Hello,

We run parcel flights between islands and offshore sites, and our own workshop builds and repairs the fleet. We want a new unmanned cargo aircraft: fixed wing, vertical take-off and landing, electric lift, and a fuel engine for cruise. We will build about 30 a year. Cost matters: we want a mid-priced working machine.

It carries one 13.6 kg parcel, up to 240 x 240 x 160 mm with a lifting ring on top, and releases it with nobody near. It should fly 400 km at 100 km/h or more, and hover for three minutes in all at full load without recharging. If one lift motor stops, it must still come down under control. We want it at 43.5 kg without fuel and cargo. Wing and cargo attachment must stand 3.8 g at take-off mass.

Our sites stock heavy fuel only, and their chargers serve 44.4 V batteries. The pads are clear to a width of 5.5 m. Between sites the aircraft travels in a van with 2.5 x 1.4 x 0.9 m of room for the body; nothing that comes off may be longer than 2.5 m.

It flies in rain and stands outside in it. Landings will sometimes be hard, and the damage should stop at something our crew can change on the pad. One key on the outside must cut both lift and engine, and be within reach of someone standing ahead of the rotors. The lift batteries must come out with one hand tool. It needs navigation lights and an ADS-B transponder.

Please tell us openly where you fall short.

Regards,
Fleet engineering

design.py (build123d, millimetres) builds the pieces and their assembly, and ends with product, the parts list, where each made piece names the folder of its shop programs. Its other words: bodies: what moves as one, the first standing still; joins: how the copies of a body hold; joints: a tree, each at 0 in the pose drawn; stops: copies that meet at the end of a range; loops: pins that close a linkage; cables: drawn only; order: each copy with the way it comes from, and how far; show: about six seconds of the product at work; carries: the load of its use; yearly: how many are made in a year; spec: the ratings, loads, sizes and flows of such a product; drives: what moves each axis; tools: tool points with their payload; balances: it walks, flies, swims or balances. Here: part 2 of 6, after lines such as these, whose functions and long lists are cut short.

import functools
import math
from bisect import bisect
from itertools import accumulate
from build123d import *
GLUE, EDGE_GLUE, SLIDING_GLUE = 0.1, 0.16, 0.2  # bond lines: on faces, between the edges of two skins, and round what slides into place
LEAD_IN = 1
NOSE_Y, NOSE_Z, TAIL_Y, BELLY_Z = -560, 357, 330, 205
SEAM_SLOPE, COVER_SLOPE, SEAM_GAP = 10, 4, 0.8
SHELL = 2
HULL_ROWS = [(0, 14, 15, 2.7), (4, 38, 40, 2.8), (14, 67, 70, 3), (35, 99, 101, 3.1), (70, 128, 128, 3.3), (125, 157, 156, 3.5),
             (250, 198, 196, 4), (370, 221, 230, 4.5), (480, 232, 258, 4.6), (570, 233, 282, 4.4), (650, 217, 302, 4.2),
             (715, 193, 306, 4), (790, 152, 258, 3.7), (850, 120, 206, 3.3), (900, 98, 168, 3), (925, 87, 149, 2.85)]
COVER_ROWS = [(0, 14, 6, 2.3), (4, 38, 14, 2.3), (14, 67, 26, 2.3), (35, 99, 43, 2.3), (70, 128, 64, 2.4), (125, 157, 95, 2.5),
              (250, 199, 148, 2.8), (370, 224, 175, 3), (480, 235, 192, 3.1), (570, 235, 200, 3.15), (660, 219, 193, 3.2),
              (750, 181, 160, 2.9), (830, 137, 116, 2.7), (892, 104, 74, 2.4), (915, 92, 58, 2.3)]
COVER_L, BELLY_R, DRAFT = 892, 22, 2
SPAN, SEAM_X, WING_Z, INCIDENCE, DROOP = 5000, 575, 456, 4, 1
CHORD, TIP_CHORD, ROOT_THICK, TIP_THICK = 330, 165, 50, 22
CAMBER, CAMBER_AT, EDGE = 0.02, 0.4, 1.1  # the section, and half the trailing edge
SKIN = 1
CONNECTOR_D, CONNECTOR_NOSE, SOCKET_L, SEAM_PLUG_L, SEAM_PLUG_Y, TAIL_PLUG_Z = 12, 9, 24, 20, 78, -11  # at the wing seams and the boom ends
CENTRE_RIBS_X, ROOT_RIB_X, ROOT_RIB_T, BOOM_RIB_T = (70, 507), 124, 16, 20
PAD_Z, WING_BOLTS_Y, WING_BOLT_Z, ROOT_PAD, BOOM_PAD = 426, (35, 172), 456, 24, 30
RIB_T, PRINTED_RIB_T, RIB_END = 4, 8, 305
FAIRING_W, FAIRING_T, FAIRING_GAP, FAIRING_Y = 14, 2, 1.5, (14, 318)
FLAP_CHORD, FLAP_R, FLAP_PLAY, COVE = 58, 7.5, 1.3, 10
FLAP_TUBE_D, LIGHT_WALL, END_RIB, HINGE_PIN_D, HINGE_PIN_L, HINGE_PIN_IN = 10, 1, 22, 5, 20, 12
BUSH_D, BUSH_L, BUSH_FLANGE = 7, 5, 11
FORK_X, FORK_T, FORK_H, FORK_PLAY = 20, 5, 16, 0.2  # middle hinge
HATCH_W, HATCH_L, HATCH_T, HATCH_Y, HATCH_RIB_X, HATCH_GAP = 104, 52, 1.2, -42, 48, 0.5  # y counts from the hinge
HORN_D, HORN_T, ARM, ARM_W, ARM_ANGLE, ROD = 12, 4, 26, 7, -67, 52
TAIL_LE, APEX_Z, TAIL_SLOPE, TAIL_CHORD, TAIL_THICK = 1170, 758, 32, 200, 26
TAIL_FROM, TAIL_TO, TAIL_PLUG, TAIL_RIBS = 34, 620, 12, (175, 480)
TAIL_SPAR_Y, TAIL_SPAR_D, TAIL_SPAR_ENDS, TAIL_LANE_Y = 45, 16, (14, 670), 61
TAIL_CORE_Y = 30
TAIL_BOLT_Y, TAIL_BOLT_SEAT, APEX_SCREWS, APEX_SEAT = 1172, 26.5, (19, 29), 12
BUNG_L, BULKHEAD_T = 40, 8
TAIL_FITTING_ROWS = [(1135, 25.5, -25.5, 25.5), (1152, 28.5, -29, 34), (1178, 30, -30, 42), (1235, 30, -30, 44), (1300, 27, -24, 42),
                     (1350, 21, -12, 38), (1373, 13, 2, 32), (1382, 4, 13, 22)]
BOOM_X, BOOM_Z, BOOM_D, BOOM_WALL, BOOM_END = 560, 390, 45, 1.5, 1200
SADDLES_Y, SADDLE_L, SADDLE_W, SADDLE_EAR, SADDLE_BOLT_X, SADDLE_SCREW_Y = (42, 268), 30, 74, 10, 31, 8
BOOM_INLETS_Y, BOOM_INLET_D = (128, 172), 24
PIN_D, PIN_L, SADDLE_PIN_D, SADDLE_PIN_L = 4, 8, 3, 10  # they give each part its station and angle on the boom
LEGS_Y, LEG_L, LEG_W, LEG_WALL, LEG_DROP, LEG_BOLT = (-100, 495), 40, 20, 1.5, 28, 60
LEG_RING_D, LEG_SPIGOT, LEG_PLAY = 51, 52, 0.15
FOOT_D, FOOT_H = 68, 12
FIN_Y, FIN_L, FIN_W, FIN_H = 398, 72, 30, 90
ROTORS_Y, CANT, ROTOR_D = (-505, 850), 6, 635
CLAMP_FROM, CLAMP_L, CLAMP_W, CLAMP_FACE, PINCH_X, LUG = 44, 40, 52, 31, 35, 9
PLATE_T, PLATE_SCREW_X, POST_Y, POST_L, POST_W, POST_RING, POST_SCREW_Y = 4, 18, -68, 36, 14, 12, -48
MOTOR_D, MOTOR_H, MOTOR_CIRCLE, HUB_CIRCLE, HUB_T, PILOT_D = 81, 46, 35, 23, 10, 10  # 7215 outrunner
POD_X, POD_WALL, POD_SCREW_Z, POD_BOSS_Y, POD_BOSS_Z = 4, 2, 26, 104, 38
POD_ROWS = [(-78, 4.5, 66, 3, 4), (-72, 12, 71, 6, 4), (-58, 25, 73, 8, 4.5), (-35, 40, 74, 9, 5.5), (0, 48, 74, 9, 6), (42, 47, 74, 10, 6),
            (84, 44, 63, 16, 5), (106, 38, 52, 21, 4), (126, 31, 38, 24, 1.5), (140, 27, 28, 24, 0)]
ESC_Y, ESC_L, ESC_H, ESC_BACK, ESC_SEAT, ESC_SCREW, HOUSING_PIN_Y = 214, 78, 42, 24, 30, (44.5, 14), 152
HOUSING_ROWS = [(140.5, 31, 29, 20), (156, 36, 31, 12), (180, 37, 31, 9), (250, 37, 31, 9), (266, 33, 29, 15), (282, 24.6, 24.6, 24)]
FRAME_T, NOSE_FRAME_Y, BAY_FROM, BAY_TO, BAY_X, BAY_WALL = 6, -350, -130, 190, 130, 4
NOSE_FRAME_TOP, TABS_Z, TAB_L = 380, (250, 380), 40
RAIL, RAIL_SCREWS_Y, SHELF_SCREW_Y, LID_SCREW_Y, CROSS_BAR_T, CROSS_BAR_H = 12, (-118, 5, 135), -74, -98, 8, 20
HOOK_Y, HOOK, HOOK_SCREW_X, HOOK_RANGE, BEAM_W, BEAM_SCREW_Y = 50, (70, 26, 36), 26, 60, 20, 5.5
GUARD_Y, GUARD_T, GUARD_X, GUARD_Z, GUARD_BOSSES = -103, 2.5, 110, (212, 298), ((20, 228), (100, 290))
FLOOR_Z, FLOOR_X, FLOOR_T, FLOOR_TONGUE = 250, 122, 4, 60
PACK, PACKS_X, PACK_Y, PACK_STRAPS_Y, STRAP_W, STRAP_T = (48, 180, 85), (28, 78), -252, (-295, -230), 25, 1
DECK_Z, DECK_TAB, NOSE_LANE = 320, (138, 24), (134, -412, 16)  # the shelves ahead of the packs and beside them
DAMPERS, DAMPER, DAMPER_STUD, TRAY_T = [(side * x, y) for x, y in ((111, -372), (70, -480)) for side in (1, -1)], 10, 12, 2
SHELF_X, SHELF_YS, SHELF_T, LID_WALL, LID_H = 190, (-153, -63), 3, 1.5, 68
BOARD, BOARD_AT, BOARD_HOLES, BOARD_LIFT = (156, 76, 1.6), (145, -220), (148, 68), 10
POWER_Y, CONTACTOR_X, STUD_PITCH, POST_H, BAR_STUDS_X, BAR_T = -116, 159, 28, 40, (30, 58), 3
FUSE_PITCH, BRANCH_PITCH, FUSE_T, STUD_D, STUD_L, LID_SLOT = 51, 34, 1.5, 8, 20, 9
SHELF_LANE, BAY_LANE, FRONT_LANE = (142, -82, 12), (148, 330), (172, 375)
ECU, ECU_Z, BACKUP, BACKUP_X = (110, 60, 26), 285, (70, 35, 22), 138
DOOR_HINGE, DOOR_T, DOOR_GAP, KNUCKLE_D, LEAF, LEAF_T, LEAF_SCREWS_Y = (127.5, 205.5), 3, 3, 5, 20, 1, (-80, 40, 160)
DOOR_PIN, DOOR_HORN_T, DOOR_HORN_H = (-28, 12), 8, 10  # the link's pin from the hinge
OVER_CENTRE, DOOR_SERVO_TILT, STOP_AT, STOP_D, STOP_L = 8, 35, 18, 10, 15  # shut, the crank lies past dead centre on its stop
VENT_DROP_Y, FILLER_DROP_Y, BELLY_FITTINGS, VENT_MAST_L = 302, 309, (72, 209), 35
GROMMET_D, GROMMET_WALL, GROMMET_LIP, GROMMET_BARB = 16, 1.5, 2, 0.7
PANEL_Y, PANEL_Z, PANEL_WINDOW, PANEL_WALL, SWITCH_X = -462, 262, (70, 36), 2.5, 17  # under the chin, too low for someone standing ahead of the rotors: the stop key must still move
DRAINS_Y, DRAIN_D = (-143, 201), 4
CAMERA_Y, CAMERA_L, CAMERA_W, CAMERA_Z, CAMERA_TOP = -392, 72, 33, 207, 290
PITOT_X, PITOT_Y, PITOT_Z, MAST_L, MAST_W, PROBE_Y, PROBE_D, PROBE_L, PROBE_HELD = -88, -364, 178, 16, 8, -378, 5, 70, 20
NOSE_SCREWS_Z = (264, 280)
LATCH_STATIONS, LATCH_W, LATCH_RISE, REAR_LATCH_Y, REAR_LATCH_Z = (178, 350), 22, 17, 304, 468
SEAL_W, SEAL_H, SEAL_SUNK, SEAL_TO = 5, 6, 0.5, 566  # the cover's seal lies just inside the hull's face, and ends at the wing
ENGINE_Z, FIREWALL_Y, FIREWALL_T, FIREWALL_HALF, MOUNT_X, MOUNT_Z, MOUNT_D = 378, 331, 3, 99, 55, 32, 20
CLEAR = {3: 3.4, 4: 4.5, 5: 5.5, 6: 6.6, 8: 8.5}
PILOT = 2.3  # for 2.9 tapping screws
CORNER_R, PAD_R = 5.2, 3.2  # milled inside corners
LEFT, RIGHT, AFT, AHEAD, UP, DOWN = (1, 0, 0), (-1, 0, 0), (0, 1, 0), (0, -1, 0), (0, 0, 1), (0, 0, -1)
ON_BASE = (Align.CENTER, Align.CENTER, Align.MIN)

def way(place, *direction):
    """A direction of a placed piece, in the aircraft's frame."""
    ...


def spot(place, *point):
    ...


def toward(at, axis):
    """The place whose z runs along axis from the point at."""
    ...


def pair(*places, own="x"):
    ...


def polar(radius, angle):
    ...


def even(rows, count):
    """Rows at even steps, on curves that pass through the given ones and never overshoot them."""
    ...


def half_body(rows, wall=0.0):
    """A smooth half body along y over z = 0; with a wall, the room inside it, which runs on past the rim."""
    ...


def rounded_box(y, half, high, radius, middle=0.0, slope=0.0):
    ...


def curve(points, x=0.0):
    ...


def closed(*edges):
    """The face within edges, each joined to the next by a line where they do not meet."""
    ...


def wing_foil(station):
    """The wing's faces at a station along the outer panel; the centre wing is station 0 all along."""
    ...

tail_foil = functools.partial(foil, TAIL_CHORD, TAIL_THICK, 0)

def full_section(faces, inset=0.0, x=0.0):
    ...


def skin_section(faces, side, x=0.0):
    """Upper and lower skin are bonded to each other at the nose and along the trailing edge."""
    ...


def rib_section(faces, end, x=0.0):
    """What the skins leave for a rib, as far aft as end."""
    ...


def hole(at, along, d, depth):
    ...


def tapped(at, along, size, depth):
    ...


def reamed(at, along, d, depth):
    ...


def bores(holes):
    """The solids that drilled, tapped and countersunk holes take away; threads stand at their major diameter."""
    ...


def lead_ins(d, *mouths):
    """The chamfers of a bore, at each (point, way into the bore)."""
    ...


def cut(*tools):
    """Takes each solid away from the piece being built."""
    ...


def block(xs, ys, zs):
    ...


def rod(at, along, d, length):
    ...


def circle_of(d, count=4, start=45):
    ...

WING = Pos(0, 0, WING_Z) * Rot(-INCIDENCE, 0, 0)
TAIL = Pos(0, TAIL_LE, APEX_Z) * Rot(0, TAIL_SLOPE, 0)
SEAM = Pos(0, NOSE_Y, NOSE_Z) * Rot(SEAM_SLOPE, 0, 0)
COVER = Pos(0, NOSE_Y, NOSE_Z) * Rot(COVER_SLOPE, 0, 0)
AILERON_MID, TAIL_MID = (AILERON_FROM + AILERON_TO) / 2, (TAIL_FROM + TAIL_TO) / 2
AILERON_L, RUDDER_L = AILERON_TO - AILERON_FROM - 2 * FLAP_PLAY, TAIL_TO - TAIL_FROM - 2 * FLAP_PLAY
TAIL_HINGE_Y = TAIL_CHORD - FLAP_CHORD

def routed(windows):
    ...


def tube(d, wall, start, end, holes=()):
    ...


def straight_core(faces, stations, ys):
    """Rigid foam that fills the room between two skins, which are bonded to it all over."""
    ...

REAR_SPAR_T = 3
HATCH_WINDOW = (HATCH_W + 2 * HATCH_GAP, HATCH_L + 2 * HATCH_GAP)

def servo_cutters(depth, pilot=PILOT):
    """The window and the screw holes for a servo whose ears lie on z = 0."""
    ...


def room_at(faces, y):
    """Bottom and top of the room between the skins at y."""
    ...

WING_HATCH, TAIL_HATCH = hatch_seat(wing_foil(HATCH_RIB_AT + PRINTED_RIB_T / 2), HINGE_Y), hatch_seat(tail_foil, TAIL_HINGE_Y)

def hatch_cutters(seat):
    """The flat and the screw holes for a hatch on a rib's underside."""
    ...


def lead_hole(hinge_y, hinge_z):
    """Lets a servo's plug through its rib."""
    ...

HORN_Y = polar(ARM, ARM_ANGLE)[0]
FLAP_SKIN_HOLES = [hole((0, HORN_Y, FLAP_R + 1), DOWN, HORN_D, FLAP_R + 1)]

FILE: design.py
FLAP_WINDOWS = [(side * FORK_X, 0, FORK_T + 3, 2 * FLAP_R + 4) for side in (1, -1)]


def flap_section(inset, x=0.0):
    """The section about the hinge line: a round nose, and flat flanks to the trailing edge."""
    radius, edge = FLAP_R - inset, max(EDGE - inset, 0.01)
    flank = math.degrees(math.asin((FLAP_R - EDGE) / FLAP_CHORD))
    y, z = polar(radius, 90 - flank)
    nose = Edge.make_three_point_arc((x, y, z), (x, -radius, 0), (x, y, -z))
    return closed(nose, Edge.make_line((x, FLAP_CHORD, -edge), (x, FLAP_CHORD, edge)))


def flap_skin(length):
    with BuildPart() as skin:
        extrude(flap_section(0), amount=length / 2, both=True, dir=LEFT)
        extrude(flap_section(SKIN), amount=length, both=True, dir=LEFT, mode=Mode.SUBTRACT)
        split(bisect_by=Plane.XY.offset(EDGE_GLUE / 2))
        cut(routed(FLAP_WINDOWS), *bores(FLAP_SKIN_HOLES))
    return skin.part


def make_aileron_skin():
    return flap_skin(AILERON_L)


def make_ruddervator_skin():
    return flap_skin(RUDDER_L)


def flap_tube_half(length):
    return length / 2 - HINGE_PIN_IN - 2.5


def make_aileron_tube():
    return tube(FLAP_TUBE_D, LIGHT_WALL, -flap_tube_half(AILERON_L), flap_tube_half(AILERON_L))


def make_ruddervator_tube():
    return tube(FLAP_TUBE_D, LIGHT_WALL, -flap_tube_half(RUDDER_L), flap_tube_half(RUDDER_L))


def flap_rib(start, end):
    with BuildPart() as rib:
        extrude(flap_section(SKIN + GLUE, start), amount=end - start, dir=LEFT)
        split(bisect_by=Plane.XZ.offset(12 - FLAP_CHORD))
    return rib.part


def make_end_rib():
    with BuildPart() as rib:
        add(flap_rib(-END_RIB, 0))
        cut(rod((0, 0, 0), RIGHT, HINGE_PIN_D + 2 * GLUE, HINGE_PIN_IN), rod((-END_RIB, 0, 0), LEFT, FLAP_TUBE_D + 2 * GLUE, END_RIB - HINGE_PIN_IN - 2))
    return rib.part


def make_horn():
    pin = polar(ARM, ARM_ANGLE)
    with BuildPart() as horn:
        add(flap_rib(-HORN_D, HORN_D))
        add(rod((0, HORN_Y, FLAP_R - 1), DOWN, HORN_D - 0.4, FLAP_R + 12))
        with BuildSketch(Plane.YZ):
            with Locations((HORN_Y, pin[1] / 2 - 4)):
                SlotCenterToCenter(-pin[1] - 8, 9, rotation=90)
        extrude(amount=HORN_T / 2, both=True)
        cut(rod((-HORN_D, 0, 0), LEFT, FLAP_TUBE_D + 2 * GLUE, 2 * HORN_D), rod((-HORN_T, *pin), LEFT, 3.1, 2 * HORN_T))
    return horn.part


def make_hinge_fork():
    """The middle hinge: bonded to the rear spar, with an eye round the torque tube on each side of the horn."""
    back, half = GLUE - COVE, FORK_X + FORK_T
    with BuildPart() as fork:
        add(block((-half, half), (back, -FLAP_R - 0.5), (-FORK_H / 2, FORK_H / 2)))
        with BuildSketch(Plane.YZ.offset(FORK_X), Plane.YZ.offset(-FORK_X)):
            Circle(FLAP_R - FORK_PLAY)
            Rectangle(-back, FORK_H - 2, align=(Align.MAX, Align.CENTER))
            Circle(FLAP_TUBE_D / 2 + FORK_PLAY, mode=Mode.SUBTRACT)
        extrude(amount=FORK_T / 2, both=True)
    return fork.part


# ---------------------------------------------------------------- Tail

TAIL_BOX = TAIL_HINGE_Y - COVE
TAIL_RIB_END = TAIL_BOX - REAR_SPAR_T - GLUE
TAIL_HALF = (TAIL_TO - TAIL_FROM) / 2 - GLUE
TAIL_WINDOWS = [(0, TAIL_HINGE_Y + HATCH_Y, *HATCH_WINDOW)]
TAIL_SERVO_RIB_AT = TAIL_MID - HATCH_RIB_X
TAIL_CORE = ((TAIL_FROM + TAIL_PLUG + 0.5, TAIL_TO - TAIL_PLUG - 0.5), (-1, TAIL_CORE_Y))
TAIL_SPAR_HOLES = [hole((s, 0, TAIL_SPAR_D / 2), DOWN, PILOT, 4) for s in APEX_SCREWS]
TAIL_LANE_D, BEACON_D = 8, 12
TAIL_LAMP_D, TAIL_LAMP_Y = 8, 190  # the white lamp that faces aft, and its seat in the apex


def tail_skin(side, windows=()):
    with BuildPart() as skin:
        extrude(skin_section(tail_foil, side, -TAIL_HALF), amount=2 * TAIL_HALF, dir=LEFT)
        split(bisect_by=Plane.XZ.offset(-TAIL_BOX))
        if windows:
            cut(routed(windows))
    return skin.part


def make_tail_upper_skin():
    return tail_skin(1)


def make_tail_lower_skin():
    return tail_skin(-1, TAIL_WINDOWS)


def make_tail_spar():
    return tube(TAIL_SPAR_D, LIGHT_WALL, *TAIL_SPAR_ENDS, TAIL_SPAR_HOLES)


def make_tail_core():
    return straight_core(tail_foil, *TAIL_CORE)


def make_tail_rear_spar():
    low, high = room_at(tail_foil, TAIL_BOX)
    with BuildPart() as spar:
        Box(2 * TAIL_HALF, REAR_SPAR_T, high - low)
    return spar.part


def tail_rib(thick):
    with BuildPart() as rib:
        extrude(rib_section(tail_foil, TAIL_RIB_END, -thick / 2), amount=thick, dir=LEFT)
        cut(*[rod((-thick, y, 0), LEFT, d, 2 * thick) for y, d in ((TAIL_SPAR_Y, TAIL_SPAR_D + 2 * GLUE), (TAIL_LANE_Y + 1, TAIL_LANE_D))])
        split(bisect_by=Plane.XZ.offset(-TAIL_CORE_Y - 0.5), keep=Keep.BOTTOM)
    return rib.part


def make_tail_rib():
    with BuildPart() as rib:
        add(tail_rib(RIB_T))
        with BuildSketch(Plane.YZ):
            with Locations((95, 0)):
                SlotOverall(44, 10)
        extrude(amount=RIB_T, both=True, mode=Mode.SUBTRACT)
    return rib.part


def make_tail_servo_rib():
    with BuildPart() as rib:
        add(tail_rib(PRINTED_RIB_T))
        cut(lead_hole(TAIL_HINGE_Y, 0), *hatch_cutters(TAIL_HATCH))
    return rib.part


def make_tail_hatch_rib():
    with BuildPart() as rib:
        add(tail_rib(PRINTED_RIB_T))
        cut(*hatch_cutters(TAIL_HATCH))
    return rib.part


def tail_stub(face, inward, length):
    """A full-chord stub that ends at the station face, with a plug for the skins, and the cutters for its spar, bush and cable way."""
    along = (inward, 0, 0)
    with BuildPart() as stub:
        extrude(full_section(tail_foil, 0, face), amount=-length, dir=along)
        extrude(rib_section(tail_foil, TAIL_RIB_END, face), amount=TAIL_PLUG, dir=along)
    with BuildPart() as passage:
        with BuildSketch(Plane.YZ.offset(face + inward * TAIL_PLUG)):
            with Locations((TAIL_LANE_Y + 27, 0)):
                SlotOverall(64, 13)
        extrude(amount=-inward * (TAIL_PLUG + length))
    spar = rod((TAIL_SPAR_ENDS[0] - 0.5, TAIL_SPAR_Y, 0), LEFT, TAIL_SPAR_D + 2 * GLUE, TAIL_SPAR_ENDS[1] - TAIL_SPAR_ENDS[0] + 1)
    return stub.part, [passage.part, spar, rod((face, TAIL_HINGE_Y, 0), (-inward, 0, 0), BUSH_D + 2 * GLUE, BUSH_L + 3)]


def make_apex():
    stub, cutters = tail_stub(TAIL_FROM, 1, TAIL_FROM + 12)
    lean = Rot(0, TAIL_SLOPE, 0)
    with BuildPart() as apex:
        add(lean * stub)
        cut(*[lean * tool for tool in cutters])
        cut(*[lean * rod((s, TAIL_SPAR_Y, z), UP, d, APEX_SEAT) for s in APEX_SCREWS for z, d in ((0, 3.2), (APEX_SEAT, 6.2))])
        split(bisect_by=Plane.YZ)
        mirror(about=Plane.YZ)
        add([rod((0, -4, 0), AFT, BEACON_D + 5, 24), rod((0, TAIL_LAMP_Y - 40, 0), AFT, TAIL_LAMP_D + 5, 54)])
        cut(rod((0, -4, 0), AFT, BEACON_D, 14), rod((0, 0, 0), AFT, 6, TAIL_LAMP_Y + 1), rod((0, TAIL_LAMP_Y, 0), AFT, TAIL_LAMP_D, 15))
    return apex.part


def tail_fitting(hand):
    def body(rows, wall):
        return Solid.make_loft([Plane.XZ.offset(-y) * Pos(0, (low + high) / 2) * Rot(0, 0, 90) * Wire.make_ellipse((high - low) / 2 - wall + 0.01, half - wall)
                                for y, half, low, high in rows])

    rows, panel = even(TAIL_FITTING_ROWS, 16), Pos(-BOOM_X, 0, -BOOM_Z) * TAIL
    stub, cutters = tail_stub(TAIL_TO, -1, 44)
    with BuildPart() as room:
        add(body([row for row in rows if BOOM_END - 15 < row[0] < TAIL_LE + 190], 2))
        split(bisect_by=Plane.XZ.offset(-BOOM_END - BULKHEAD_T), keep=Keep.BOTTOM)
        cut(panel * rod((TAIL_TO, TAIL_SPAR_Y, 0), LEFT, TAIL_SPAR_D + 6, TAIL_SPAR_ENDS[1] - TAIL_TO + 3))
    with BuildPart() as fitting:
        add([body(rows, 0), panel * stub])
        cut(room.part, *[panel * tool for tool in cutters])
        cut(rod((0, BOOM_END, 0), AHEAD, BOOM_D + 0.3, 80), rod((-BOOM_D, TAIL_BOLT_Y, 0), LEFT, CLEAR[5], 2 * BOOM_D))
        cut(rod((0, BOOM_END, TAIL_PLUG_Z), AFT, CONNECTOR_D + 2 * GLUE, BULKHEAD_T + 1))
        cut(*[rod((side * TAIL_BOLT_SEAT, TAIL_BOLT_Y, 0), (side, 0, 0), 13, 8) for side in (1, -1)])
        if hand < 0:
            mirror(about=Plane.YZ, mode=Mode.REPLACE)
    return fitting.part


def make_left_tail_fitting():
    return tail_fitting(1)


def make_right_tail_fitting():
    return tail_fitting(-1)


# ---------------------------------------------------------------- Booms and legs

BOOM_START = ROTORS_Y[0] + CLAMP_FROM - 2
SPLIT = 0.5  # each half of a saddle stops short of the middle, so that the screws squeeze the boom
SADDLE_H = PAD_Z - BOOM_Z
SADDLE_SEAT = SADDLE_H - 8
LEG_H = BOOM_Z - LEG_DROP - FOOT_H
ESC_HOLES_Y, FIN_HOLE_D = (ROTORS_Y[0] + ESC_Y, ROTORS_Y[1] - ESC_Y), 7
CLAMP_PIN_Y = CLAMP_FROM + CLAMP_L / 2
PINS_Y = [*LEGS_Y, *(y + inward * offset for y, inward in zip(ROTORS_Y, (1, -1)) for offset in (CLAMP_PIN_Y, HOUSING_PIN_Y))]
BOOM_HOLES = [*[hole((-BOOM_D / 2, y, 0), LEFT, BOOM_INLET_D, BOOM_D / 2) for y in BOOM_INLETS_Y],
              *[hole((-BOOM_D / 2, y, 0), LEFT, d, BOOM_D + 2) for y, d in (*((y, GROMMET_D) for y in ESC_HOLES_Y), (TAIL_BOLT_Y, CLEAR[5]))],
              *[hole((-BOOM_D / 2, y, 0), LEFT, PIN_D + 0.1, 5) for y in PINS_Y],
              hole((0, FIN_Y, BOOM_D / 2), DOWN, FIN_HOLE_D, BOOM_D + 2),
              *[hole((0, SADDLES_Y[0], side * BOOM_D / 2), (0, 0, -side), SADDLE_PIN_D + 0.1, 5) for side in (1, -1)]]  # the right boom is the left one turned over
SADDLE_HOLES = [*[tapped((side * SADDLE_BOLT_X, 0, SPLIT), UP, 5, 12) for side in (1, -1)],
                *[hole((0, side * SADDLE_SCREW_Y, SADDLE_SEAT - 10), UP, d, depth) for side in (1, -1) for d, depth in ((CLEAR[5], 20), (10, 10))]]
SADDLE_PIN_HOLES = [reamed((0, 0, BOOM_D / 2 - 3), UP, SADDLE_PIN_D, SADDLE_PIN_L)]
CAP_HOLES = [hole((side * SADDLE_BOLT_X, 0, -SADDLE_EAR), UP, CLEAR[5], SADDLE_EAR + 2) for side in (1, -1)]


def make_boom():
    with BuildPart() as boom:
        add(rod((0, BOOM_START, 0), AFT, BOOM_D, BOOM_END - BOOM_START))
        cut(rod((0, BOOM_START, 0), AFT, BOOM_D - 2 * BOOM_WALL, BOOM_END - BOOM_START), *bores(BOOM_HOLES))
    return boom.part


def make_boom_bung():
    """Fills the boom's end, so that the tail bolt clamps through solid, and holds the tail's socket."""
    with BuildPart() as bung:
        add(rod((0, BOOM_END, 0), AHEAD, BOOM_D - 2 * (BOOM_WALL + GLUE), BUNG_L))
        chamfer(bung.edges().filter_by(GeomType.CIRCLE).sort_by(Axis.Y)[0], 1)
        cut(rod((0, BOOM_END, TAIL_PLUG_Z), AHEAD, CONNECTOR_D + 2 * GLUE, BUNG_L), rod((-BOOM_D, TAIL_BOLT_Y, 0), LEFT, CLEAR[5], 2 * BOOM_D))
    return bung.part


def make_saddle():
    half = SADDLE_W / 2
    with BuildPart() as saddle:
        with BuildSketch(Plane.XZ):
            Polygon((-half, SPLIT), (half, SPLIT), (half, 19), (BOOM_RIB_T / 2 + 2, SADDLE_H), (-BOOM_RIB_T / 2 - 2, SADDLE_H), (-half, 19), align=None)
            Circle(BOOM_D / 2, mode=Mode.SUBTRACT)
        extrude(amount=SADDLE_L / 2, both=True)
        cut(*bores(SADDLE_HOLES + SADDLE_PIN_HOLES))
    return saddle.part


def make_saddle_cap():
    with BuildPart() as cap:
        with BuildSketch(Plane.XZ) as outline:
            Circle(BOOM_D / 2 + 3)
            Rectangle(SADDLE_W, 2 * SADDLE_EAR)
            Circle(BOOM_D / 2, mode=Mode.SUBTRACT)
            with Locations((0, -SPLIT)):
                Rectangle(2 * SADDLE_W, SADDLE_W, align=(Align.CENTER, Align.MIN), mode=Mode.SUBTRACT)
            fillet([v for v in outline.vertices() if abs(v.Y + SADDLE_EAR) < 0.01 and abs(v.X) < SADDLE_BOLT_X], CORNER_R)
        extrude(amount=SADDLE_L / 2, both=True)
        cut(*bores(CAP_HOLES))
    return cap.part


def leg_section(inset, z=0.0):
    return Pos(0, 0, z) * Rot(0, 0, 90) * rounded_flat(LEG_L - 2 * inset, LEG_W - 2 * inset, LEG_W / 2 - GLUE - inset)


def rounded_flat(long, wide, radius):
    face = Face.make_rect(long, wide)
    return face.fillet_2d(radius, face.vertices())


LEG_HOLES = [hole((-LEG_W / 2, 0, LEG_DROP - LEG_BOLT), LEFT, CLEAR[4], LEG_W + 2)]


def make_leg():
    with BuildPart() as leg:
        extrude(leg_section(0), amount=-LEG_H)
        extrude(leg_section(LEG_WALL), amount=-LEG_H, mode=Mode.SUBTRACT)
        cut(*bores(LEG_HOLES))
    return leg.part


LEG_SOCKET_HOLES = [hole((-LEG_W / 2, 0, -LEG_BOLT), LEFT, CLEAR[4], LEG_W + 2), reamed((-LEG_RING_D / 2, 0, 0), LEFT, PIN_D, 6),
                    *[hole((0, side * 9.5, -LEG_DROP - LEG_SPIGOT), UP, 11, LEG_SPIGOT - 10) for side in (1, -1)]]


def leg_socket_blank():
    """A ring round the boom, with a stem as wide as the leg."""
    with BuildPart() as blank:
        with BuildSketch(Plane.XZ) as outline:
            Circle(LEG_RING_D / 2)
            Rectangle(LEG_W, LEG_DROP + LEG_SPIGOT, align=(Align.CENTER, Align.MAX))
            fillet([v for v in outline.vertices() if -LEG_DROP < v.Y < -1], CORNER_R)
            Circle(BOOM_D / 2 + SLIDING_GLUE, mode=Mode.SUBTRACT)
        extrude(amount=LEG_L / 2, both=True)
    return blank.part


def make_leg_socket():
    """Its spigot is stronger than the leg, which bends first in a hard landing."""
    with BuildPart() as socket:
        add(leg_socket_blank())
        cut(block((-LEG_W, LEG_W), (-LEG_L, LEG_L), (-LEG_DROP, -2 * LEG_BOLT)))
        extrude(leg_section(LEG_WALL + LEG_PLAY, -LEG_DROP), amount=-LEG_SPIGOT)
        chamfer(socket.edges().group_by(Axis.Z)[0], LEAD_IN)
        cut(*lead_ins(BOOM_D + 2 * SLIDING_GLUE, ((0, -LEG_L / 2, 0), AFT), ((0, LEG_L / 2, 0), AHEAD)), *bores(LEG_SOCKET_HOLES))
    return socket.part


def make_foot():
    with BuildPart() as foot:
        Cylinder(FOOT_D / 2, FOOT_H, align=ON_BASE)
        fillet(foot.edges().filter_by(GeomType.CIRCLE), 4)
        extrude(leg_section(LEG_WALL + GLUE, FOOT_H), amount=18)
        chamfer(foot.edges().group_by(Axis.Z)[-1], 1)
    return foot.part


def fin_section(inset, z):
    nose, tail = FIN_W / 2 - inset, 5 - inset
    front, back = FIN_W / 2 - FIN_L / 2, FIN_L / 2 - 5
    lean = math.degrees(math.asin((nose - tail) / (back - front)))
    arcs = [Edge.make_three_point_arc(*[(polar(r, a)[0], y + polar(r, a)[1], z) for a in angles])
            for r, y, angles in ((nose, front, (180 - lean, 270, lean)), (tail, back, (lean, 90, 180 - lean)))]
    return closed(*arcs)


FIN_AERIAL_Y = FIN_W / 2 - FIN_L / 2


def make_fin():
    with BuildPart() as fin:
        extrude(fin_section(0, 0), amount=FIN_H, dir=UP)
        fillet(fin.edges().group_by(Axis.Z)[-1], 3)
        add(rod((0, -FIN_L / 2 - 4, 0), AFT, BOOM_D + 4, FIN_L + 8))
        split(bisect_by=Plane.XY.offset(6))
        extrude(fin_section(1.6, 0), amount=FIN_H - 2, dir=UP, mode=Mode.SUBTRACT)
        cut(rod((0, -FIN_L, 0), AFT, BOOM_D + 2 * GLUE, 2 * FIN_L))
    return fin.part


# ---------------------------------------------------------------- Motor stations: x points outboard, -y to the pod's nose

CANTS = (Rot(0, CANT, 0), Rot(0, 180 - CANT, 0))
CLAMP_SCREWS_Y = (CLAMP_FROM + 8, CLAMP_FROM + CLAMP_L - 8)
PLATE_SCREWS = [*[(side * PLATE_SCREW_X, y) for side in (1, -1) for y in CLAMP_SCREWS_Y], (0, POST_SCREW_Y)]
SLIT = 3.2
CLAMP_HOLES = [*[tapped(spot(cant, x, y, CLAMP_FACE), way(cant, *DOWN), 4, 10) for cant in CANTS for x, y in PLATE_SCREWS[:4]],
               *[h for y in CLAMP_SCREWS_Y for h in (hole((PINCH_X, y, LUG), DOWN, CLEAR[4], LUG), tapped((PINCH_X, y, -SLIT / 2), DOWN, 4, LUG + 1))],
               reamed((-CLAMP_W / 2, CLAMP_PIN_Y, 0), LEFT, PIN_D, 6)]
POST_HOLES = [*[tapped(spot(cant, 0, POST_SCREW_Y, CLAMP_FACE), way(cant, *DOWN), 4, 11) for cant in CANTS],
              *[tapped((POD_X, POST_Y, side * POD_SCREW_Z), AFT, 3, 8) for side in (1, -1)]]


def wedge(start, end):
    """The corners (x, z) of a block between the two canted motor plates."""
    def high(x):
        return (CLAMP_FACE - x * math.sin(math.radians(CANT))) / math.cos(math.radians(CANT))

    return [(start, -high(start)), (end, -high(end)), (end, high(end)), (start, high(start))]

def make_motor_clamp():
    lug_end = PINCH_X + 5.5
    with BuildPart() as clamp:
        with BuildSketch(Plane.XZ.offset(-CLAMP_FROM)) as outline:
            Polygon(*wedge(-CLAMP_W / 2, CLAMP_W / 2), align=None)
            Rectangle(lug_end, 2 * LUG, align=(Align.MIN, Align.CENTER))
            fillet([v for v in outline.vertices() if abs(abs(v.Y) - LUG) < 0.01 and v.X < PINCH_X], CORNER_R)
            Circle(BOOM_D / 2, mode=Mode.SUBTRACT)
            Rectangle(2 * lug_end, SLIT, align=(Align.MIN, Align.CENTER), mode=Mode.SUBTRACT)
        extrude(amount=-CLAMP_L)
        cut(*lead_ins(BOOM_D, ((0, CLAMP_FROM, 0), AFT), ((0, CLAMP_FROM + CLAMP_L, 0), AHEAD)), *bores(CLAMP_HOLES))
    return clamp.part


def make_nose_post():
    """Ties the free ends of both motor plates together and takes the pod's nose screws; at the rear, the boom runs through it."""
    prongs, outside = wedge(POD_X - POST_W / 2, POD_X + POST_W / 2), BOOM_D / 2 + 3.5
    with BuildPart() as post:
        with BuildSketch(Plane.XZ.offset(-POST_Y)):
            Polygon(*prongs, align=None)
        extrude(amount=-POST_L)
        with BuildSketch(Plane.XZ.offset(-POST_Y - POST_L)) as ring:
            Polygon(*prongs, align=None)
            Circle(outside)
            fillet([v for v in ring.vertices() if abs(math.hypot(v.X, v.Y) - outside) < 0.01 and abs(v.X) < POST_W], CORNER_R)
        extrude(amount=POST_RING)
        cut(rod((0, POST_Y, 0), AFT, BOOM_D + 2 * GLUE, POST_L), *bores(POST_HOLES))
    return post.part


def make_motor_plate():
    half, end = CLAMP_W / 2 - 1, CLAMP_FROM + CLAMP_L
    with BuildPart() as plate:
        with BuildSketch() as outline:
            Polygon((-8, POST_SCREW_Y - 8), (8, POST_SCREW_Y - 8), (half, -15), (half, end), (-half, end), (-half, -15), align=None)
            fillet(outline.vertices(), 5)
            with Locations(*PLATE_SCREWS, *circle_of(MOTOR_CIRCLE)):
                Circle(CLEAR[4] / 2, mode=Mode.SUBTRACT)
            Circle(9, mode=Mode.SUBTRACT)
            with Locations((0, sum(CLAMP_SCREWS_Y) / 2)):
                Circle(10, mode=Mode.SUBTRACT)
        extrude(amount=PLATE_T)
    return plate.part


@functools.cache
def pod():
    slope, rows = math.tan(math.radians(CANT)), even(POD_ROWS, 14)
    inner = [(POST_Y, 12, 70, 5, POD_X), *[(y, w - POD_WALL, h - POD_WALL, r - 1.5, x) for y, w, h, r, x in POD_ROWS[2:-1]], (138, 25.5, 27, 22, 0)]
    with BuildPart() as room:
        loft([rounded_box(*row, slope) for row in even(inner, 12)])
        cut(*[rod((-BOOM_D, POD_BOSS_Y, side * POD_BOSS_Z), LEFT, 9, 2 * BOOM_D + 10) for side in (1, -1)])
    with BuildPart() as shell:
        loft([rounded_box(*row, slope) for row in rows])
        cut(room.part, *[cant * rod((0, 0, 50), UP, MOTOR_D + 3, 40) for cant in CANTS], rod((0, 120, 0), AFT, BOOM_D + 1.2, 30))
        with BuildSketch(Plane.YZ):
            with Locations((114, 0)):
                SlotOverall(44, 26)  # motor leads and cooling air
        extrude(amount=BOOM_D + 15, both=True, mode=Mode.SUBTRACT)
        cut(*[rod((POD_X, POST_Y + 1, side * POD_SCREW_Z), AHEAD, CLEAR[3], 15) for side in (1, -1)])
    return shell.part


def pod_shell(outer, rear):
    with BuildPart() as shell:
        add(pod())
        split(bisect_by=Plane.YZ.offset(POD_X), keep=Keep.TOP if outer else Keep.BOTTOM)
        if outer:
            cut(*[rod((POD_X + x, POD_BOSS_Y, side * POD_BOSS_Z), LEFT, d, 60) for side in (1, -1) for x, d in ((-1, 3.2), (3, 6.2))])
        else:
            cut(*[rod((POD_X, POD_BOSS_Y, side * POD_BOSS_Z), RIGHT, PILOT, 9) for side in (1, -1)])
        if rear:
            cut(rod((0, 0, 0), AHEAD, BOOM_D + 0.6, 90))
    return shell.part


def make_front_outer_shell():
    return pod_shell(outer=True, rear=False)


def make_front_inner_shell():
    return pod_shell(outer=False, rear=False)


def make_rear_outer_shell():
    return pod_shell(outer=True, rear=True)


def make_rear_inner_shell():
    return pod_shell(outer=False, rear=True)


ESC_SEATS = [turn * Location(Plane((ESC_SEAT, ESC_Y, 0), AFT, LEFT)) for turn in (Rot(0, 0, 0), Rot(0, 180, 0))]
ESC_SCREWS = [(side * ESC_SCREW[0], side * ESC_SCREW[1]) for side in (1, -1)]


def make_controller_housing():
    start, half = HOUSING_ROWS[0][0], ESC_L / 2 + 0.3
    with BuildPart() as housing:
        loft([rounded_box(*row) for row in even(HOUSING_ROWS, 14)])
        extrude(rounded_box(ESC_Y - half, 34.5, 28.8, 7), amount=2 * half, dir=AFT, mode=Mode.SUBTRACT)
        for seat in ESC_SEATS:
            cut(seat * block((start - ESC_Y - 1, ESC_SCREW[0] + 5), (-ESC_H / 2 - 0.3, ESC_H / 2 + 0.3), (0, 12)))
            cut(*[seat * rod((x, y, 0), DOWN, PILOT, 9) for x, y in ESC_SCREWS])
        bore = BOOM_D + 2 * SLIDING_GLUE
        cut(rod((0, start - 1, 0), AFT, bore, 160), *lead_ins(bore, ((0, start, 0), AFT), ((0, HOUSING_ROWS[-1][0], 0), AHEAD)))
        cut(rod((0, HOUSING_PIN_Y, 0), RIGHT, PIN_D + 2 * GLUE, BOOM_D))
    return housing.part


def make_propeller_washer():
    with BuildPart() as washer:
        with BuildSketch():
            Circle(17)
            with Locations(*circle_of(HUB_CIRCLE)):
                Circle(CLEAR[4] / 2, mode=Mode.SUBTRACT)
            Circle(4, mode=Mode.SUBTRACT)
        extrude(amount=2)
    return washer.part


# ---------------------------------------------------------------- Fuselage shells

DOOR_FROM, DOOR_TO = BAY_FROM + DOOR_GAP + 1, BAY_TO - DOOR_GAP - 1
HULL_R = 3
# middle x, y and size of each opening in the hull
HULL_WINDOWS = [(0, (BAY_FROM + BAY_TO) / 2, 2 * BAY_X + 1.4, BAY_TO - BAY_FROM - 2 * DOOR_GAP + 2), (0, CAMERA_Y, CAMERA_W + 1, CAMERA_L + 1),
                (PITOT_X, PITOT_Y, MAST_W + 1, MAST_L + 1), (0, PANEL_Y, *PANEL_WINDOW)]
# The hull is sealed to the cover ahead of the wing, and vented and drained behind the packs
HULL_HOLES = [*[hole((side * BELLY_FITTINGS[0], BELLY_FITTINGS[1], BELLY_Z - 1), UP, 12.2, 8) for side in (1, -1)],
              *[hole((0, y, BELLY_Z - 1), UP, DRAIN_D, 8) for y in DRAINS_Y]]


@functools.cache
def hull_body(wall=0.0):
    body = (SEAM * Rot(0, 180, 0) * half_body(HULL_ROWS, wall)).split(Plane.XY.offset(BELLY_Z + wall))
    return body.fillet(BELLY_R - wall, body.faces().filter_by(Plane.XY).edges())


@functools.cache
def cover_body(wall=0.0):
    return COVER * half_body(COVER_ROWS, wall)


def rim_line(side):
    """The rim (y, z) of the cover (side 1) or the hull (-1) where it follows the wing."""
    return [spot(WING, 0, y, z)[1:] for y, z in wing_foil(0)(side, -SEAM_GAP)]


def beyond_rim(side):
    line, ahead, far = rim_line(side), NOSE_Y - 20, WING_Z - side * 400
    seam = [(y, NOSE_Z + side * SEAM_GAP / 2 + (y - NOSE_Y) * math.tan(math.radians(SEAM_SLOPE))) for y in (ahead, line[0][0] - 0.5)]
    corners = [(-300, y, z) for y, z in (line[-1], (TAIL_Y + 60, line[-1][1]), (TAIL_Y + 60, far), (ahead, far), *seam)]
    return Solid.extrude(closed(curve(line, -300), *map(Edge.make_line, corners, corners[1:])), (600, 0, 0))


def make_hull():
    with BuildPart() as hull:
        add(hull_body())
        split(bisect_by=Plane(SEAM).offset(-SEAM_GAP / 2), keep=Keep.BOTTOM)
        cut(hull_body(SHELL), beyond_rim(-1))
        split(bisect_by=Plane.XZ.offset(-TAIL_Y))
        with BuildSketch(Plane.XY.offset(BELLY_Z - 1)):
            for x, y, wide, long in HULL_WINDOWS:
                with Locations((x, y)):
                    RectangleRounded(wide, long, HULL_R)
        extrude(amount=70, mode=Mode.SUBTRACT)
        cut(*bores(HULL_HOLES))
    return hull.part


def on_cover(start, along):
    """The place on the cover's outside that a ray meets, with z pointing out."""
    point, normal = min(cover_body().find_intersection_points(Axis(tuple(start), along)), key=lambda hit: (hit[0] - Vector(start)).length)
    return toward(point, normal)


LATCHES = [*pair(*[on_cover(spot(SEAM, 300, station, LATCH_RISE), RIGHT) for station in LATCH_STATIONS]), on_cover((0, REAR_LATCH_Y, 700), DOWN)]
COVER_HOLES = [hole(spot(place, 0, 0, 1), way(place, *DOWN), 5, SHELL + 4) for place in LATCHES]
INSERT_SUNK = SHELL + 0.5


def make_cover():
    with BuildPart() as cover:
        add(cover_body())
        split(bisect_by=Plane(spot(COVER, 0, COVER_L, 0), z_dir=way(COVER, *AHEAD)))
        cut(cover_body(SHELL), beyond_rim(1), *bores(COVER_HOLES))
    return cover.part


def make_cover_seal():
    """An angle of sponge rubber, stuck inside the hull's rim and notched at the tabs; the cover squeezes its lip onto the edge."""
    xs, top = (-SEAM_X, SEAM_X), SEAM_GAP / 2
    with BuildPart() as seal:
        for wall, bottom in ((SEAL_SUNK, -top), (SHELL + GLUE, top - SEAL_H)):
            add(hull_body(wall) & SEAM * block(xs, (0, SEAL_TO), (bottom, top)))
        cut(hull_body(SEAL_SUNK + SEAL_W))
        for station in LATCH_STATIONS:
            ys = (station - LATCH_W / 2, station + LATCH_W / 2)
            cut(hull_body(SHELL) & SEAM * block(xs, ys, (-SEAL_H, 0)), cover_body(SHELL + GLUE) & SEAM * block(xs, ys, (0, SEAM_GAP)))
    return seal.part


def root_fairing(hand):
    """A strip, bonded to the wing all along, that shields the gap under the cover's rim."""
    rim = [Vector(on_cover((SEAM_X, y, z), RIGHT).position.X, y) for y, z in rim_line(1)[1:]]
    outward = [(ahead - aft).normalized().rotate(Axis.Z, 90) for ahead, aft in zip([rim[0], *rim], [*rim[1:], rim[-1]])]
    inner, outer = ([point + out * offset for point, out in zip(rim, outward)] for offset in (FAIRING_GAP, FAIRING_GAP + FAIRING_W))
    with BuildPart() as strip:
        extrude(WING * full_section(wing_foil(0), -GLUE - FAIRING_T), amount=SEAM_X, dir=LEFT)
        extrude(WING * full_section(wing_foil(0), -GLUE), amount=SEAM_X, dir=LEFT, mode=Mode.SUBTRACT)
        extrude(closed(Edge.make_spline(inner), Edge.make_spline(outer[::-1])), amount=2 * WING_Z, dir=UP, mode=Mode.INTERSECT)
        add(WING * block((0, SEAM_X), FAIRING_Y, (0, ROOT_THICK)), mode=Mode.INTERSECT)
        if hand < 0:
            mirror(about=Plane.YZ, mode=Mode.REPLACE)
    return strip.part


def make_left_root_fairing():
    return root_fairing(1)


def make_right_root_fairing():
    return root_fairing(-1)


def make_switch_panel():
    """A well that is bonded over the opening in the chin; both keys stand in it, out of the airflow."""
    def round_window(margin, top):
        wide, long = (size / 2 + margin for size in PANEL_WINDOW)
        return block((-wide, wide), (PANEL_Y - long, PANEL_Y + long), (BELLY_Z, top))

    with BuildPart() as panel:
        add([round_window(PANEL_WALL, PANEL_Z + PANEL_WALL), round_window(9, DECK_Z) - hull_body(SHELL + GLUE + PANEL_WALL)])
        add(hull_body(SHELL + GLUE), mode=Mode.INTERSECT)
        cut(round_window(0, PANEL_Z), *[rod((side * SWITCH_X, PANEL_Y, PANEL_Z), UP, 12.3, PANEL_WALL) for side in (1, -1)])
    return panel.part


def insert_hole(place):
    return [place * rod((0, 0, 0), DOWN, d, INSERT_SUNK + depth) for d, depth in ((5, 8), (4.2, 10))]


def latch_tab(number, hand):
    """Bonded inside the hull's rim; it locates the cover and takes its screw."""
    xs, ys = (LATCHES[number].position.X - 19, 300), (LATCH_STATIONS[number] - LATCH_W / 2, LATCH_STATIONS[number] + LATCH_W / 2)
    with BuildPart() as tab:
        add(hull_body(SHELL + GLUE) & SEAM * block(xs, ys, (-30, 0)))
        add(cover_body(SHELL + GLUE) & SEAM * block(xs, ys, (0, LATCH_RISE + 8)))
        cut(*insert_hole(LATCHES[number]))
        if hand < 0:
            mirror(about=Plane.YZ, mode=Mode.REPLACE)
    return tab.part


def make_left_nose_tab():
    return latch_tab(0, 1)


def make_right_nose_tab():
    return latch_tab(0, -1)


def make_left_side_tab():
    return latch_tab(1, 1)


def make_right_side_tab():
    return latch_tab(1, -1)


REAR_TAB_SCREWS = [(side * 7, REAR_LATCH_Z + 6) for side in (1, -1)]


def make_rear_tab():
    with BuildPart() as tab:
        add(cover_body(SHELL + GLUE) & block((-12, 12), (REAR_LATCH_Y - 14, TAIL_Y - 8), (REAR_LATCH_Z, 600)))
        add(block((-12, 12), (TAIL_Y - 10, FIREWALL_Y), (REAR_LATCH_Z, REAR_LATCH_Z + 12)))
        cut(*insert_hole(LATCHES[-1]), *[rod((x, FIREWALL_Y, z), AHEAD, PILOT, 9) for x, z in REAR_TAB_SCREWS])
    return tab.part


# ---------------------------------------------------------------- Frames, bay and trays

FLOOR_TAB, SLOT_PLAY = 40, 0.4
DOOR_SERVO_RISE = math.sqrt(ROD ** 2 - polar(ARM, OVER_CENTRE)[1] ** 2) - polar(ARM, OVER_CENTRE)[0]
DOOR_SERVO = Location(Plane((DOOR_HINGE[0] + DOOR_PIN[0], BAY_FROM, DOOR_HINGE[1] + DOOR_PIN[1] + DOOR_SERVO_RISE), UP, AFT)) * Rot(0, 0, -DOOR_SERVO_TILT)
DOOR_CRANK = DOOR_SERVO_TILT + OVER_CENTRE
DOOR_STOPS = pair(DOOR_SERVO * Rot(0, 0, DOOR_CRANK) * Pos(STOP_AT, (ARM_W + STOP_D) / 2, 0))
MOUNTS = [(sx * MOUNT_X, ENGINE_Z + sz * MOUNT_Z) for sx in (1, -1) for sz in (1, -1)]
BACKUP_Z = DECK_Z + BACKUP[0] / 2
GUARD_SCREWS = [(side * x, z) for x, z in GUARD_BOSSES for side in (1, -1)]


def frame(y, aft, top):
    """A frame that fits the hull at its smaller face y and reaches aft (or ahead) from there."""
    outline = hull_body(SHELL + GLUE).intersect(Face.make_rect(2000, 2000, Plane.XZ.offset(-y))).faces()[0]
    return Solid.extrude(outline.split(Plane.XY.offset(top), Keep.BOTTOM), (0, aft * FRAME_T, 0))


def through_frame(y, rounds=(), slots=(), windows=()):
    with BuildPart() as cutters:
        with BuildSketch(Plane.XZ.offset(-y)):
            for x, z, d in rounds:
                with Locations((x, z)):
                    Circle(d / 2)
            for x, z, wide, high in slots:
                with Locations((x, z)):
                    Rectangle(wide + SLOT_PLAY, high + SLOT_PLAY)
            for x, z, wide, high in windows:
                with Locations((x, z)):
                    RectangleRounded(wide, high, min(wide, high) / 4)
        extrude(amount=2 * FRAME_T, both=True)
    return cutters.part


WALL_SLOTS = [(side * (BAY_X + BAY_WALL / 2), z, BAY_WALL, TAB_L) for side in (1, -1) for z in TABS_Z]
FLOOR_SLOTS = [(side * FLOOR_TAB, FLOOR_Z - FLOOR_T / 2, FLOOR_TAB * 0.75, FLOOR_T) for side in (1, -1)]
DECK_SLOTS = [(side * DECK_TAB[0], DECK_Z - FLOOR_T / 2, DECK_TAB[1], FLOOR_T) for side in (1, -1)]


def make_nose_frame():
    strap_slots = [(side * BACKUP_X + edge * (BACKUP[1] / 2 + 2), BACKUP_Z, 4, STRAP_W + 2) for side in (1, -1) for edge in (1, -1)]
    with BuildPart() as piece:
        add(frame(NOSE_FRAME_Y - FRAME_T, 1, NOSE_FRAME_TOP))
        cut(through_frame(NOSE_FRAME_Y, [(x, z, CLEAR[3]) for x in (0, PITOT_X) for z in NOSE_SCREWS_Z], FLOOR_SLOTS + DECK_SLOTS + strap_slots, [(0, 346, 190, 40)]))
    return piece.part


def make_front_frame():
    with BuildPart() as piece:
        add(frame(BAY_FROM - FRAME_T, 1, PAD_Z))
        cut(through_frame(BAY_FROM, [*[(stop.position.X, stop.position.Z, CLEAR[5]) for stop in DOOR_STOPS], *[(x, z, CLEAR[3]) for x, z in GUARD_SCREWS]],
                          WALL_SLOTS + FLOOR_SLOTS + DECK_SLOTS, [(0, 350, 170, 100), *[(side * FRONT_LANE[0], FRONT_LANE[1], 60, 64) for side in (1, -1)]]))
        cut(*[place * tool for place in pair(DOOR_SERVO, own="y") for tool in servo_cutters(FRAME_T + 1, CLEAR[3])])
    return piece.part


def make_rear_frame():
    with BuildPart() as piece:
        add(frame(BAY_TO + FRAME_T, -1, PAD_Z))
        cut(through_frame(BAY_TO, [*[(x, z, CLEAR[6]) for x, z in MOUNTS], *[(side * BAY_LANE[0], BAY_LANE[1], 20) for side in (1, -1)],
                                   *[(side * (ECU[0] / 2 - 10), ECU_Z, CLEAR[3]) for side in (1, -1)]], WALL_SLOTS))
    return piece.part


BEAM_SCREWS_Y, BEAM_HALF = [HOOK_Y + side * BEAM_SCREW_Y for side in (-1, 1)], ROOT_RIB_X - RAIL / 2


def make_bay_wall():
    foot = BELLY_Z + SHELL + 2 * GLUE
    with BuildPart() as wall:
        with BuildSketch(Plane.YZ) as outline:
            with Locations((BAY_FROM, foot)):
                Rectangle(BAY_TO - BAY_FROM, PAD_Z - foot, align=Align.MIN)
            chamfer(outline.vertices().group_by(Axis.Y)[0], 15)
            with Locations(*[((BAY_FROM + BAY_TO) / 2, z) for z in TABS_Z]):
                Rectangle(BAY_TO - BAY_FROM + 2 * FRAME_T, TAB_L)
            with Locations(*[(y, 325) for y in (-65, 30, 125)]):
                RectangleRounded(64, 120, 24, mode=Mode.SUBTRACT)
            with Locations(*[(y, PAD_Z - RAIL / 2) for y in (*RAIL_SCREWS_Y, *BEAM_SCREWS_Y)], *[(y, DOOR_HINGE[1] + LEAF - 6) for y in LEAF_SCREWS_Y]):
                Circle(2.1, mode=Mode.SUBTRACT)
        extrude(amount=BAY_WALL / 2, both=True)
    return wall.part


RAIL_HOLES = [*[tapped((0, y, RAIL / 2), DOWN, size, RAIL + 2) for size, ys in ((6, WING_BOLTS_Y), (4, (SHELF_SCREW_Y, LID_SCREW_Y))) for y in ys],
              *[tapped((RAIL / 2, y, 0), RIGHT, 4, RAIL + 2) for y in RAIL_SCREWS_Y], *[hole((RAIL / 2, y, 0), RIGHT, CLEAR[4], RAIL + 3) for y in BEAM_SCREWS_Y]]
RAIL_ENDS = (BAY_FROM + 0.5, BAY_TO - 0.5)


def make_wing_rail():
    with BuildPart() as rail:
        add(block((-RAIL / 2, RAIL / 2), RAIL_ENDS, (-RAIL / 2, RAIL / 2)))
        cut(*bores(RAIL_HOLES))
    return rail.part


BEAM_HOLES = [*[tapped((side * BEAM_HALF, y - HOOK_Y, 0), (-side, 0, 0), 4, 12) for side in (1, -1) for y in BEAM_SCREWS_Y],
              *[hole((side * HOOK_SCREW_X, 0, RAIL / 2), DOWN, CLEAR[5], RAIL + 3) for side in (1, -1)]]


def make_hook_beam():
    """Hangs the parcel from both wing rails, next to the front wing bolts."""
    with BuildPart() as beam:
        Box(2 * BEAM_HALF, BEAM_W, RAIL)
        cut(*bores(BEAM_HOLES))
    return beam.part


def make_link_guard():
    """Keeps the parcel off the doors' cranks and rods."""
    with BuildPart() as guard:
        with BuildSketch(Plane.XZ.offset(-GUARD_Y)):
            with Locations((0, sum(GUARD_Z) / 2)):
                RectangleRounded(2 * GUARD_X, GUARD_Z[1] - GUARD_Z[0], 6)
        extrude(amount=GUARD_T)
        add([rod((x, BAY_FROM, z), AFT, 9, GUARD_Y - BAY_FROM) for x, z in GUARD_SCREWS])
        cut(*[rod((x, BAY_FROM, z), AFT, PILOT, 10) for x, z in GUARD_SCREWS])
    return guard.part


CROSS_BAR_HALF = BEAM_HALF - 0.5
CROSS_BAR_HOLES = [hole((side * MOUNT_X, -CROSS_BAR_T / 2, 0), AFT, CLEAR[6], CROSS_BAR_T + 3) for side in (1, -1)]


def make_cross_bar():
    """Spreads the pull of the engine struts over the rear frame."""
    with BuildPart() as bar:
        Box(2 * CROSS_BAR_HALF, CROSS_BAR_T, CROSS_BAR_H)
        cut(*bores(CROSS_BAR_HOLES))
    return bar.part


PACKS_HALF = PACKS_X[-1] + PACK[0] / 2


def make_battery_floor():
    end, back = PACK_Y + PACK[1] / 2 + 2, BAY_FROM - FRAME_T
    with BuildPart() as floor:
        with BuildSketch(Plane.XY.offset(FLOOR_Z)):
            Polygon((-FLOOR_X, NOSE_FRAME_Y), (FLOOR_X, NOSE_FRAME_Y), (FLOOR_X, end), (FLOOR_TONGUE + 10, end), (FLOOR_TONGUE, back), (-FLOOR_TONGUE, back),
                    (-FLOOR_TONGUE - 10, end), (-FLOOR_X, end), align=None)
            with Locations(*[(x, (NOSE_FRAME_Y + back) / 2) for x, *_ in FLOOR_SLOTS]):
                Rectangle(FLOOR_SLOTS[0][2], back - NOSE_FRAME_Y + 2 * FRAME_T)
            for x, wide in ((0, 2 * PACKS_X[0] - PACK[0] + 1), (PACKS_HALF + 1.5, FLOOR_T), (-PACKS_HALF - 1.5, FLOOR_T)):
                with Locations(*[(x, y) for y in PACK_STRAPS_Y]):
                    Rectangle(wide, STRAP_W + 2, mode=Mode.SUBTRACT)
        extrude(amount=-FLOOR_T)
    return floor.part


BOARD_SCREWS = [(sx * BOARD_HOLES[0] / 2, sy * BOARD_HOLES[1] / 2) for sx in (1, -1) for sy in (1, -1)]


def deck(xs, ys):
    """The part of a level shelf that fits the hull at its lower face; z = 0 is its middle."""
    outline = hull_body(SHELL + GLUE).intersect(Face.make_rect(2000, 2000, Plane.XY.offset(DECK_Z - FLOOR_T))).faces()[0]
    return Solid.extrude(Pos(0, 0, FLOOR_T / 2 - DECK_Z) * outline, (0, 0, FLOOR_T)) & block(xs, ys, (-FLOOR_T, FLOOR_T))


def make_board_shelf():
    (x, wide), ys = DECK_TAB, (NOSE_FRAME_Y, BAY_FROM - FRAME_T)
    with BuildPart() as shelf:
        add([deck((PACKS_HALF + 4, SEAM_X), ys), block((x - wide / 2, x + wide / 2), (ys[0] - FRAME_T, BAY_FROM), (-FLOOR_T / 2, FLOOR_T / 2))])
        with BuildSketch():
            with Locations(BOARD_AT):
                RectangleRounded(BOARD_HOLES[1] - 20, BOARD_HOLES[0] - 20, 12)
            with Locations(*[(BOARD_AT[0] + y, BOARD_AT[1] + x) for x, y in BOARD_SCREWS]):
                Circle(CLEAR[3] / 2)
        extrude(amount=FLOOR_T, both=True, mode=Mode.SUBTRACT)
    return shelf.part


def make_nose_shelf():
    with BuildPart() as shelf:
        add(deck((-SEAM_X, SEAM_X), (DAMPERS[-1][1] - 10, NOSE_FRAME_Y - FRAME_T)))
        with BuildSketch():
            with Locations((0, (DAMPERS[0][1] + DAMPERS[-1][1]) / 2)):
                RectangleRounded(170, 76, 20)
            with Locations(*DAMPERS):
                Circle(CLEAR[4] / 2)
            with Locations(*[(side * NOSE_LANE[0], NOSE_LANE[1]) for side in (1, -1)]):
                Circle(NOSE_LANE[2] / 2)
        extrude(amount=FLOOR_T, both=True, mode=Mode.SUBTRACT)
    return shelf.part


TRAY_Z, TRAY_EDGE = DECK_Z + DAMPER, [(121, -361), (104, -446), (76, -491)]
# middle x, y and size of each unit on the tray
AVIONICS = {"Vision computer": (0, -402, (104, 84, 38)), "Autopilot": (0, -469, (94, 46, 30)), "Data radio": (79, -402, (44, 84, 20)),
            "Transponder": (-79, -402, (44, 70, 18))}


def unit_holes(size, thread=3):
    """Two tapped holes under a bought box, on its longer side."""
    reach = max(size[:2]) / 2 - 10
    return [tapped((side * reach, 0, 0) if size[0] >= size[1] else (0, side * reach, 0), UP, thread, thread + 4) for side in (1, -1)]


AVIONICS_SCREWS = [(x + h["at"][0], y + h["at"][1]) for x, y, size in AVIONICS.values() for h in unit_holes(size)]


def make_avionics_tray():
    with BuildPart() as tray:
        with BuildSketch(Plane.XY.offset(TRAY_Z)) as outline:
            Polygon(*TRAY_EDGE[::-1], *[(-x, y) for x, y in TRAY_EDGE], align=None)
            fillet(outline.vertices(), 6)
            with Locations(*DAMPERS):
                Circle(CLEAR[4] / 2, mode=Mode.SUBTRACT)
            with Locations(*AVIONICS_SCREWS):
                Circle(CLEAR[3] / 2, mode=Mode.SUBTRACT)
            with Locations(AVIONICS["Vision computer"][:2]):
                RectangleRounded(60, 60, 10, mode=Mode.SUBTRACT)
        extrude(amount=TRAY_T)
    return tray.part


SHELF_Z = PAD_Z + SHELF_T
STUD_Z, BUS_X = SHELF_Z + POST_H, CONTACTOR_X + STUD_PITCH / 2
PACK_POST_X, BRANCH_Y = BUS_X - STUD_PITCH - FUSE_PITCH, POWER_Y + BRANCH_PITCH
BAR_STUDS = [0, *(side * x for x in BAR_STUDS_X for side in (1, -1))]
POSTS = [*[(side * PACK_POST_X, y) for y in (POWER_Y, BRANCH_Y) for side in (1, -1)], *[(x, POWER_Y) for x in BAR_STUDS]]
CONTACTOR = (56, 46, POST_H + FUSE_T)
CONTACTOR_SCREWS = [(side * CONTACTOR_X + h["at"][0], POWER_Y) for side in (1, -1) for h in unit_holes(CONTACTOR)]
SHELF_SCREWS, LID_SCREWS = ([(side * ROOT_RIB_X, y) for side in (1, -1)] for y in (SHELF_SCREW_Y, LID_SCREW_Y))


def on_stud(x, height, heading=0, y=POWER_Y):
    return Pos(x, y, STUD_Z + height) * Rot(0, 0, heading)
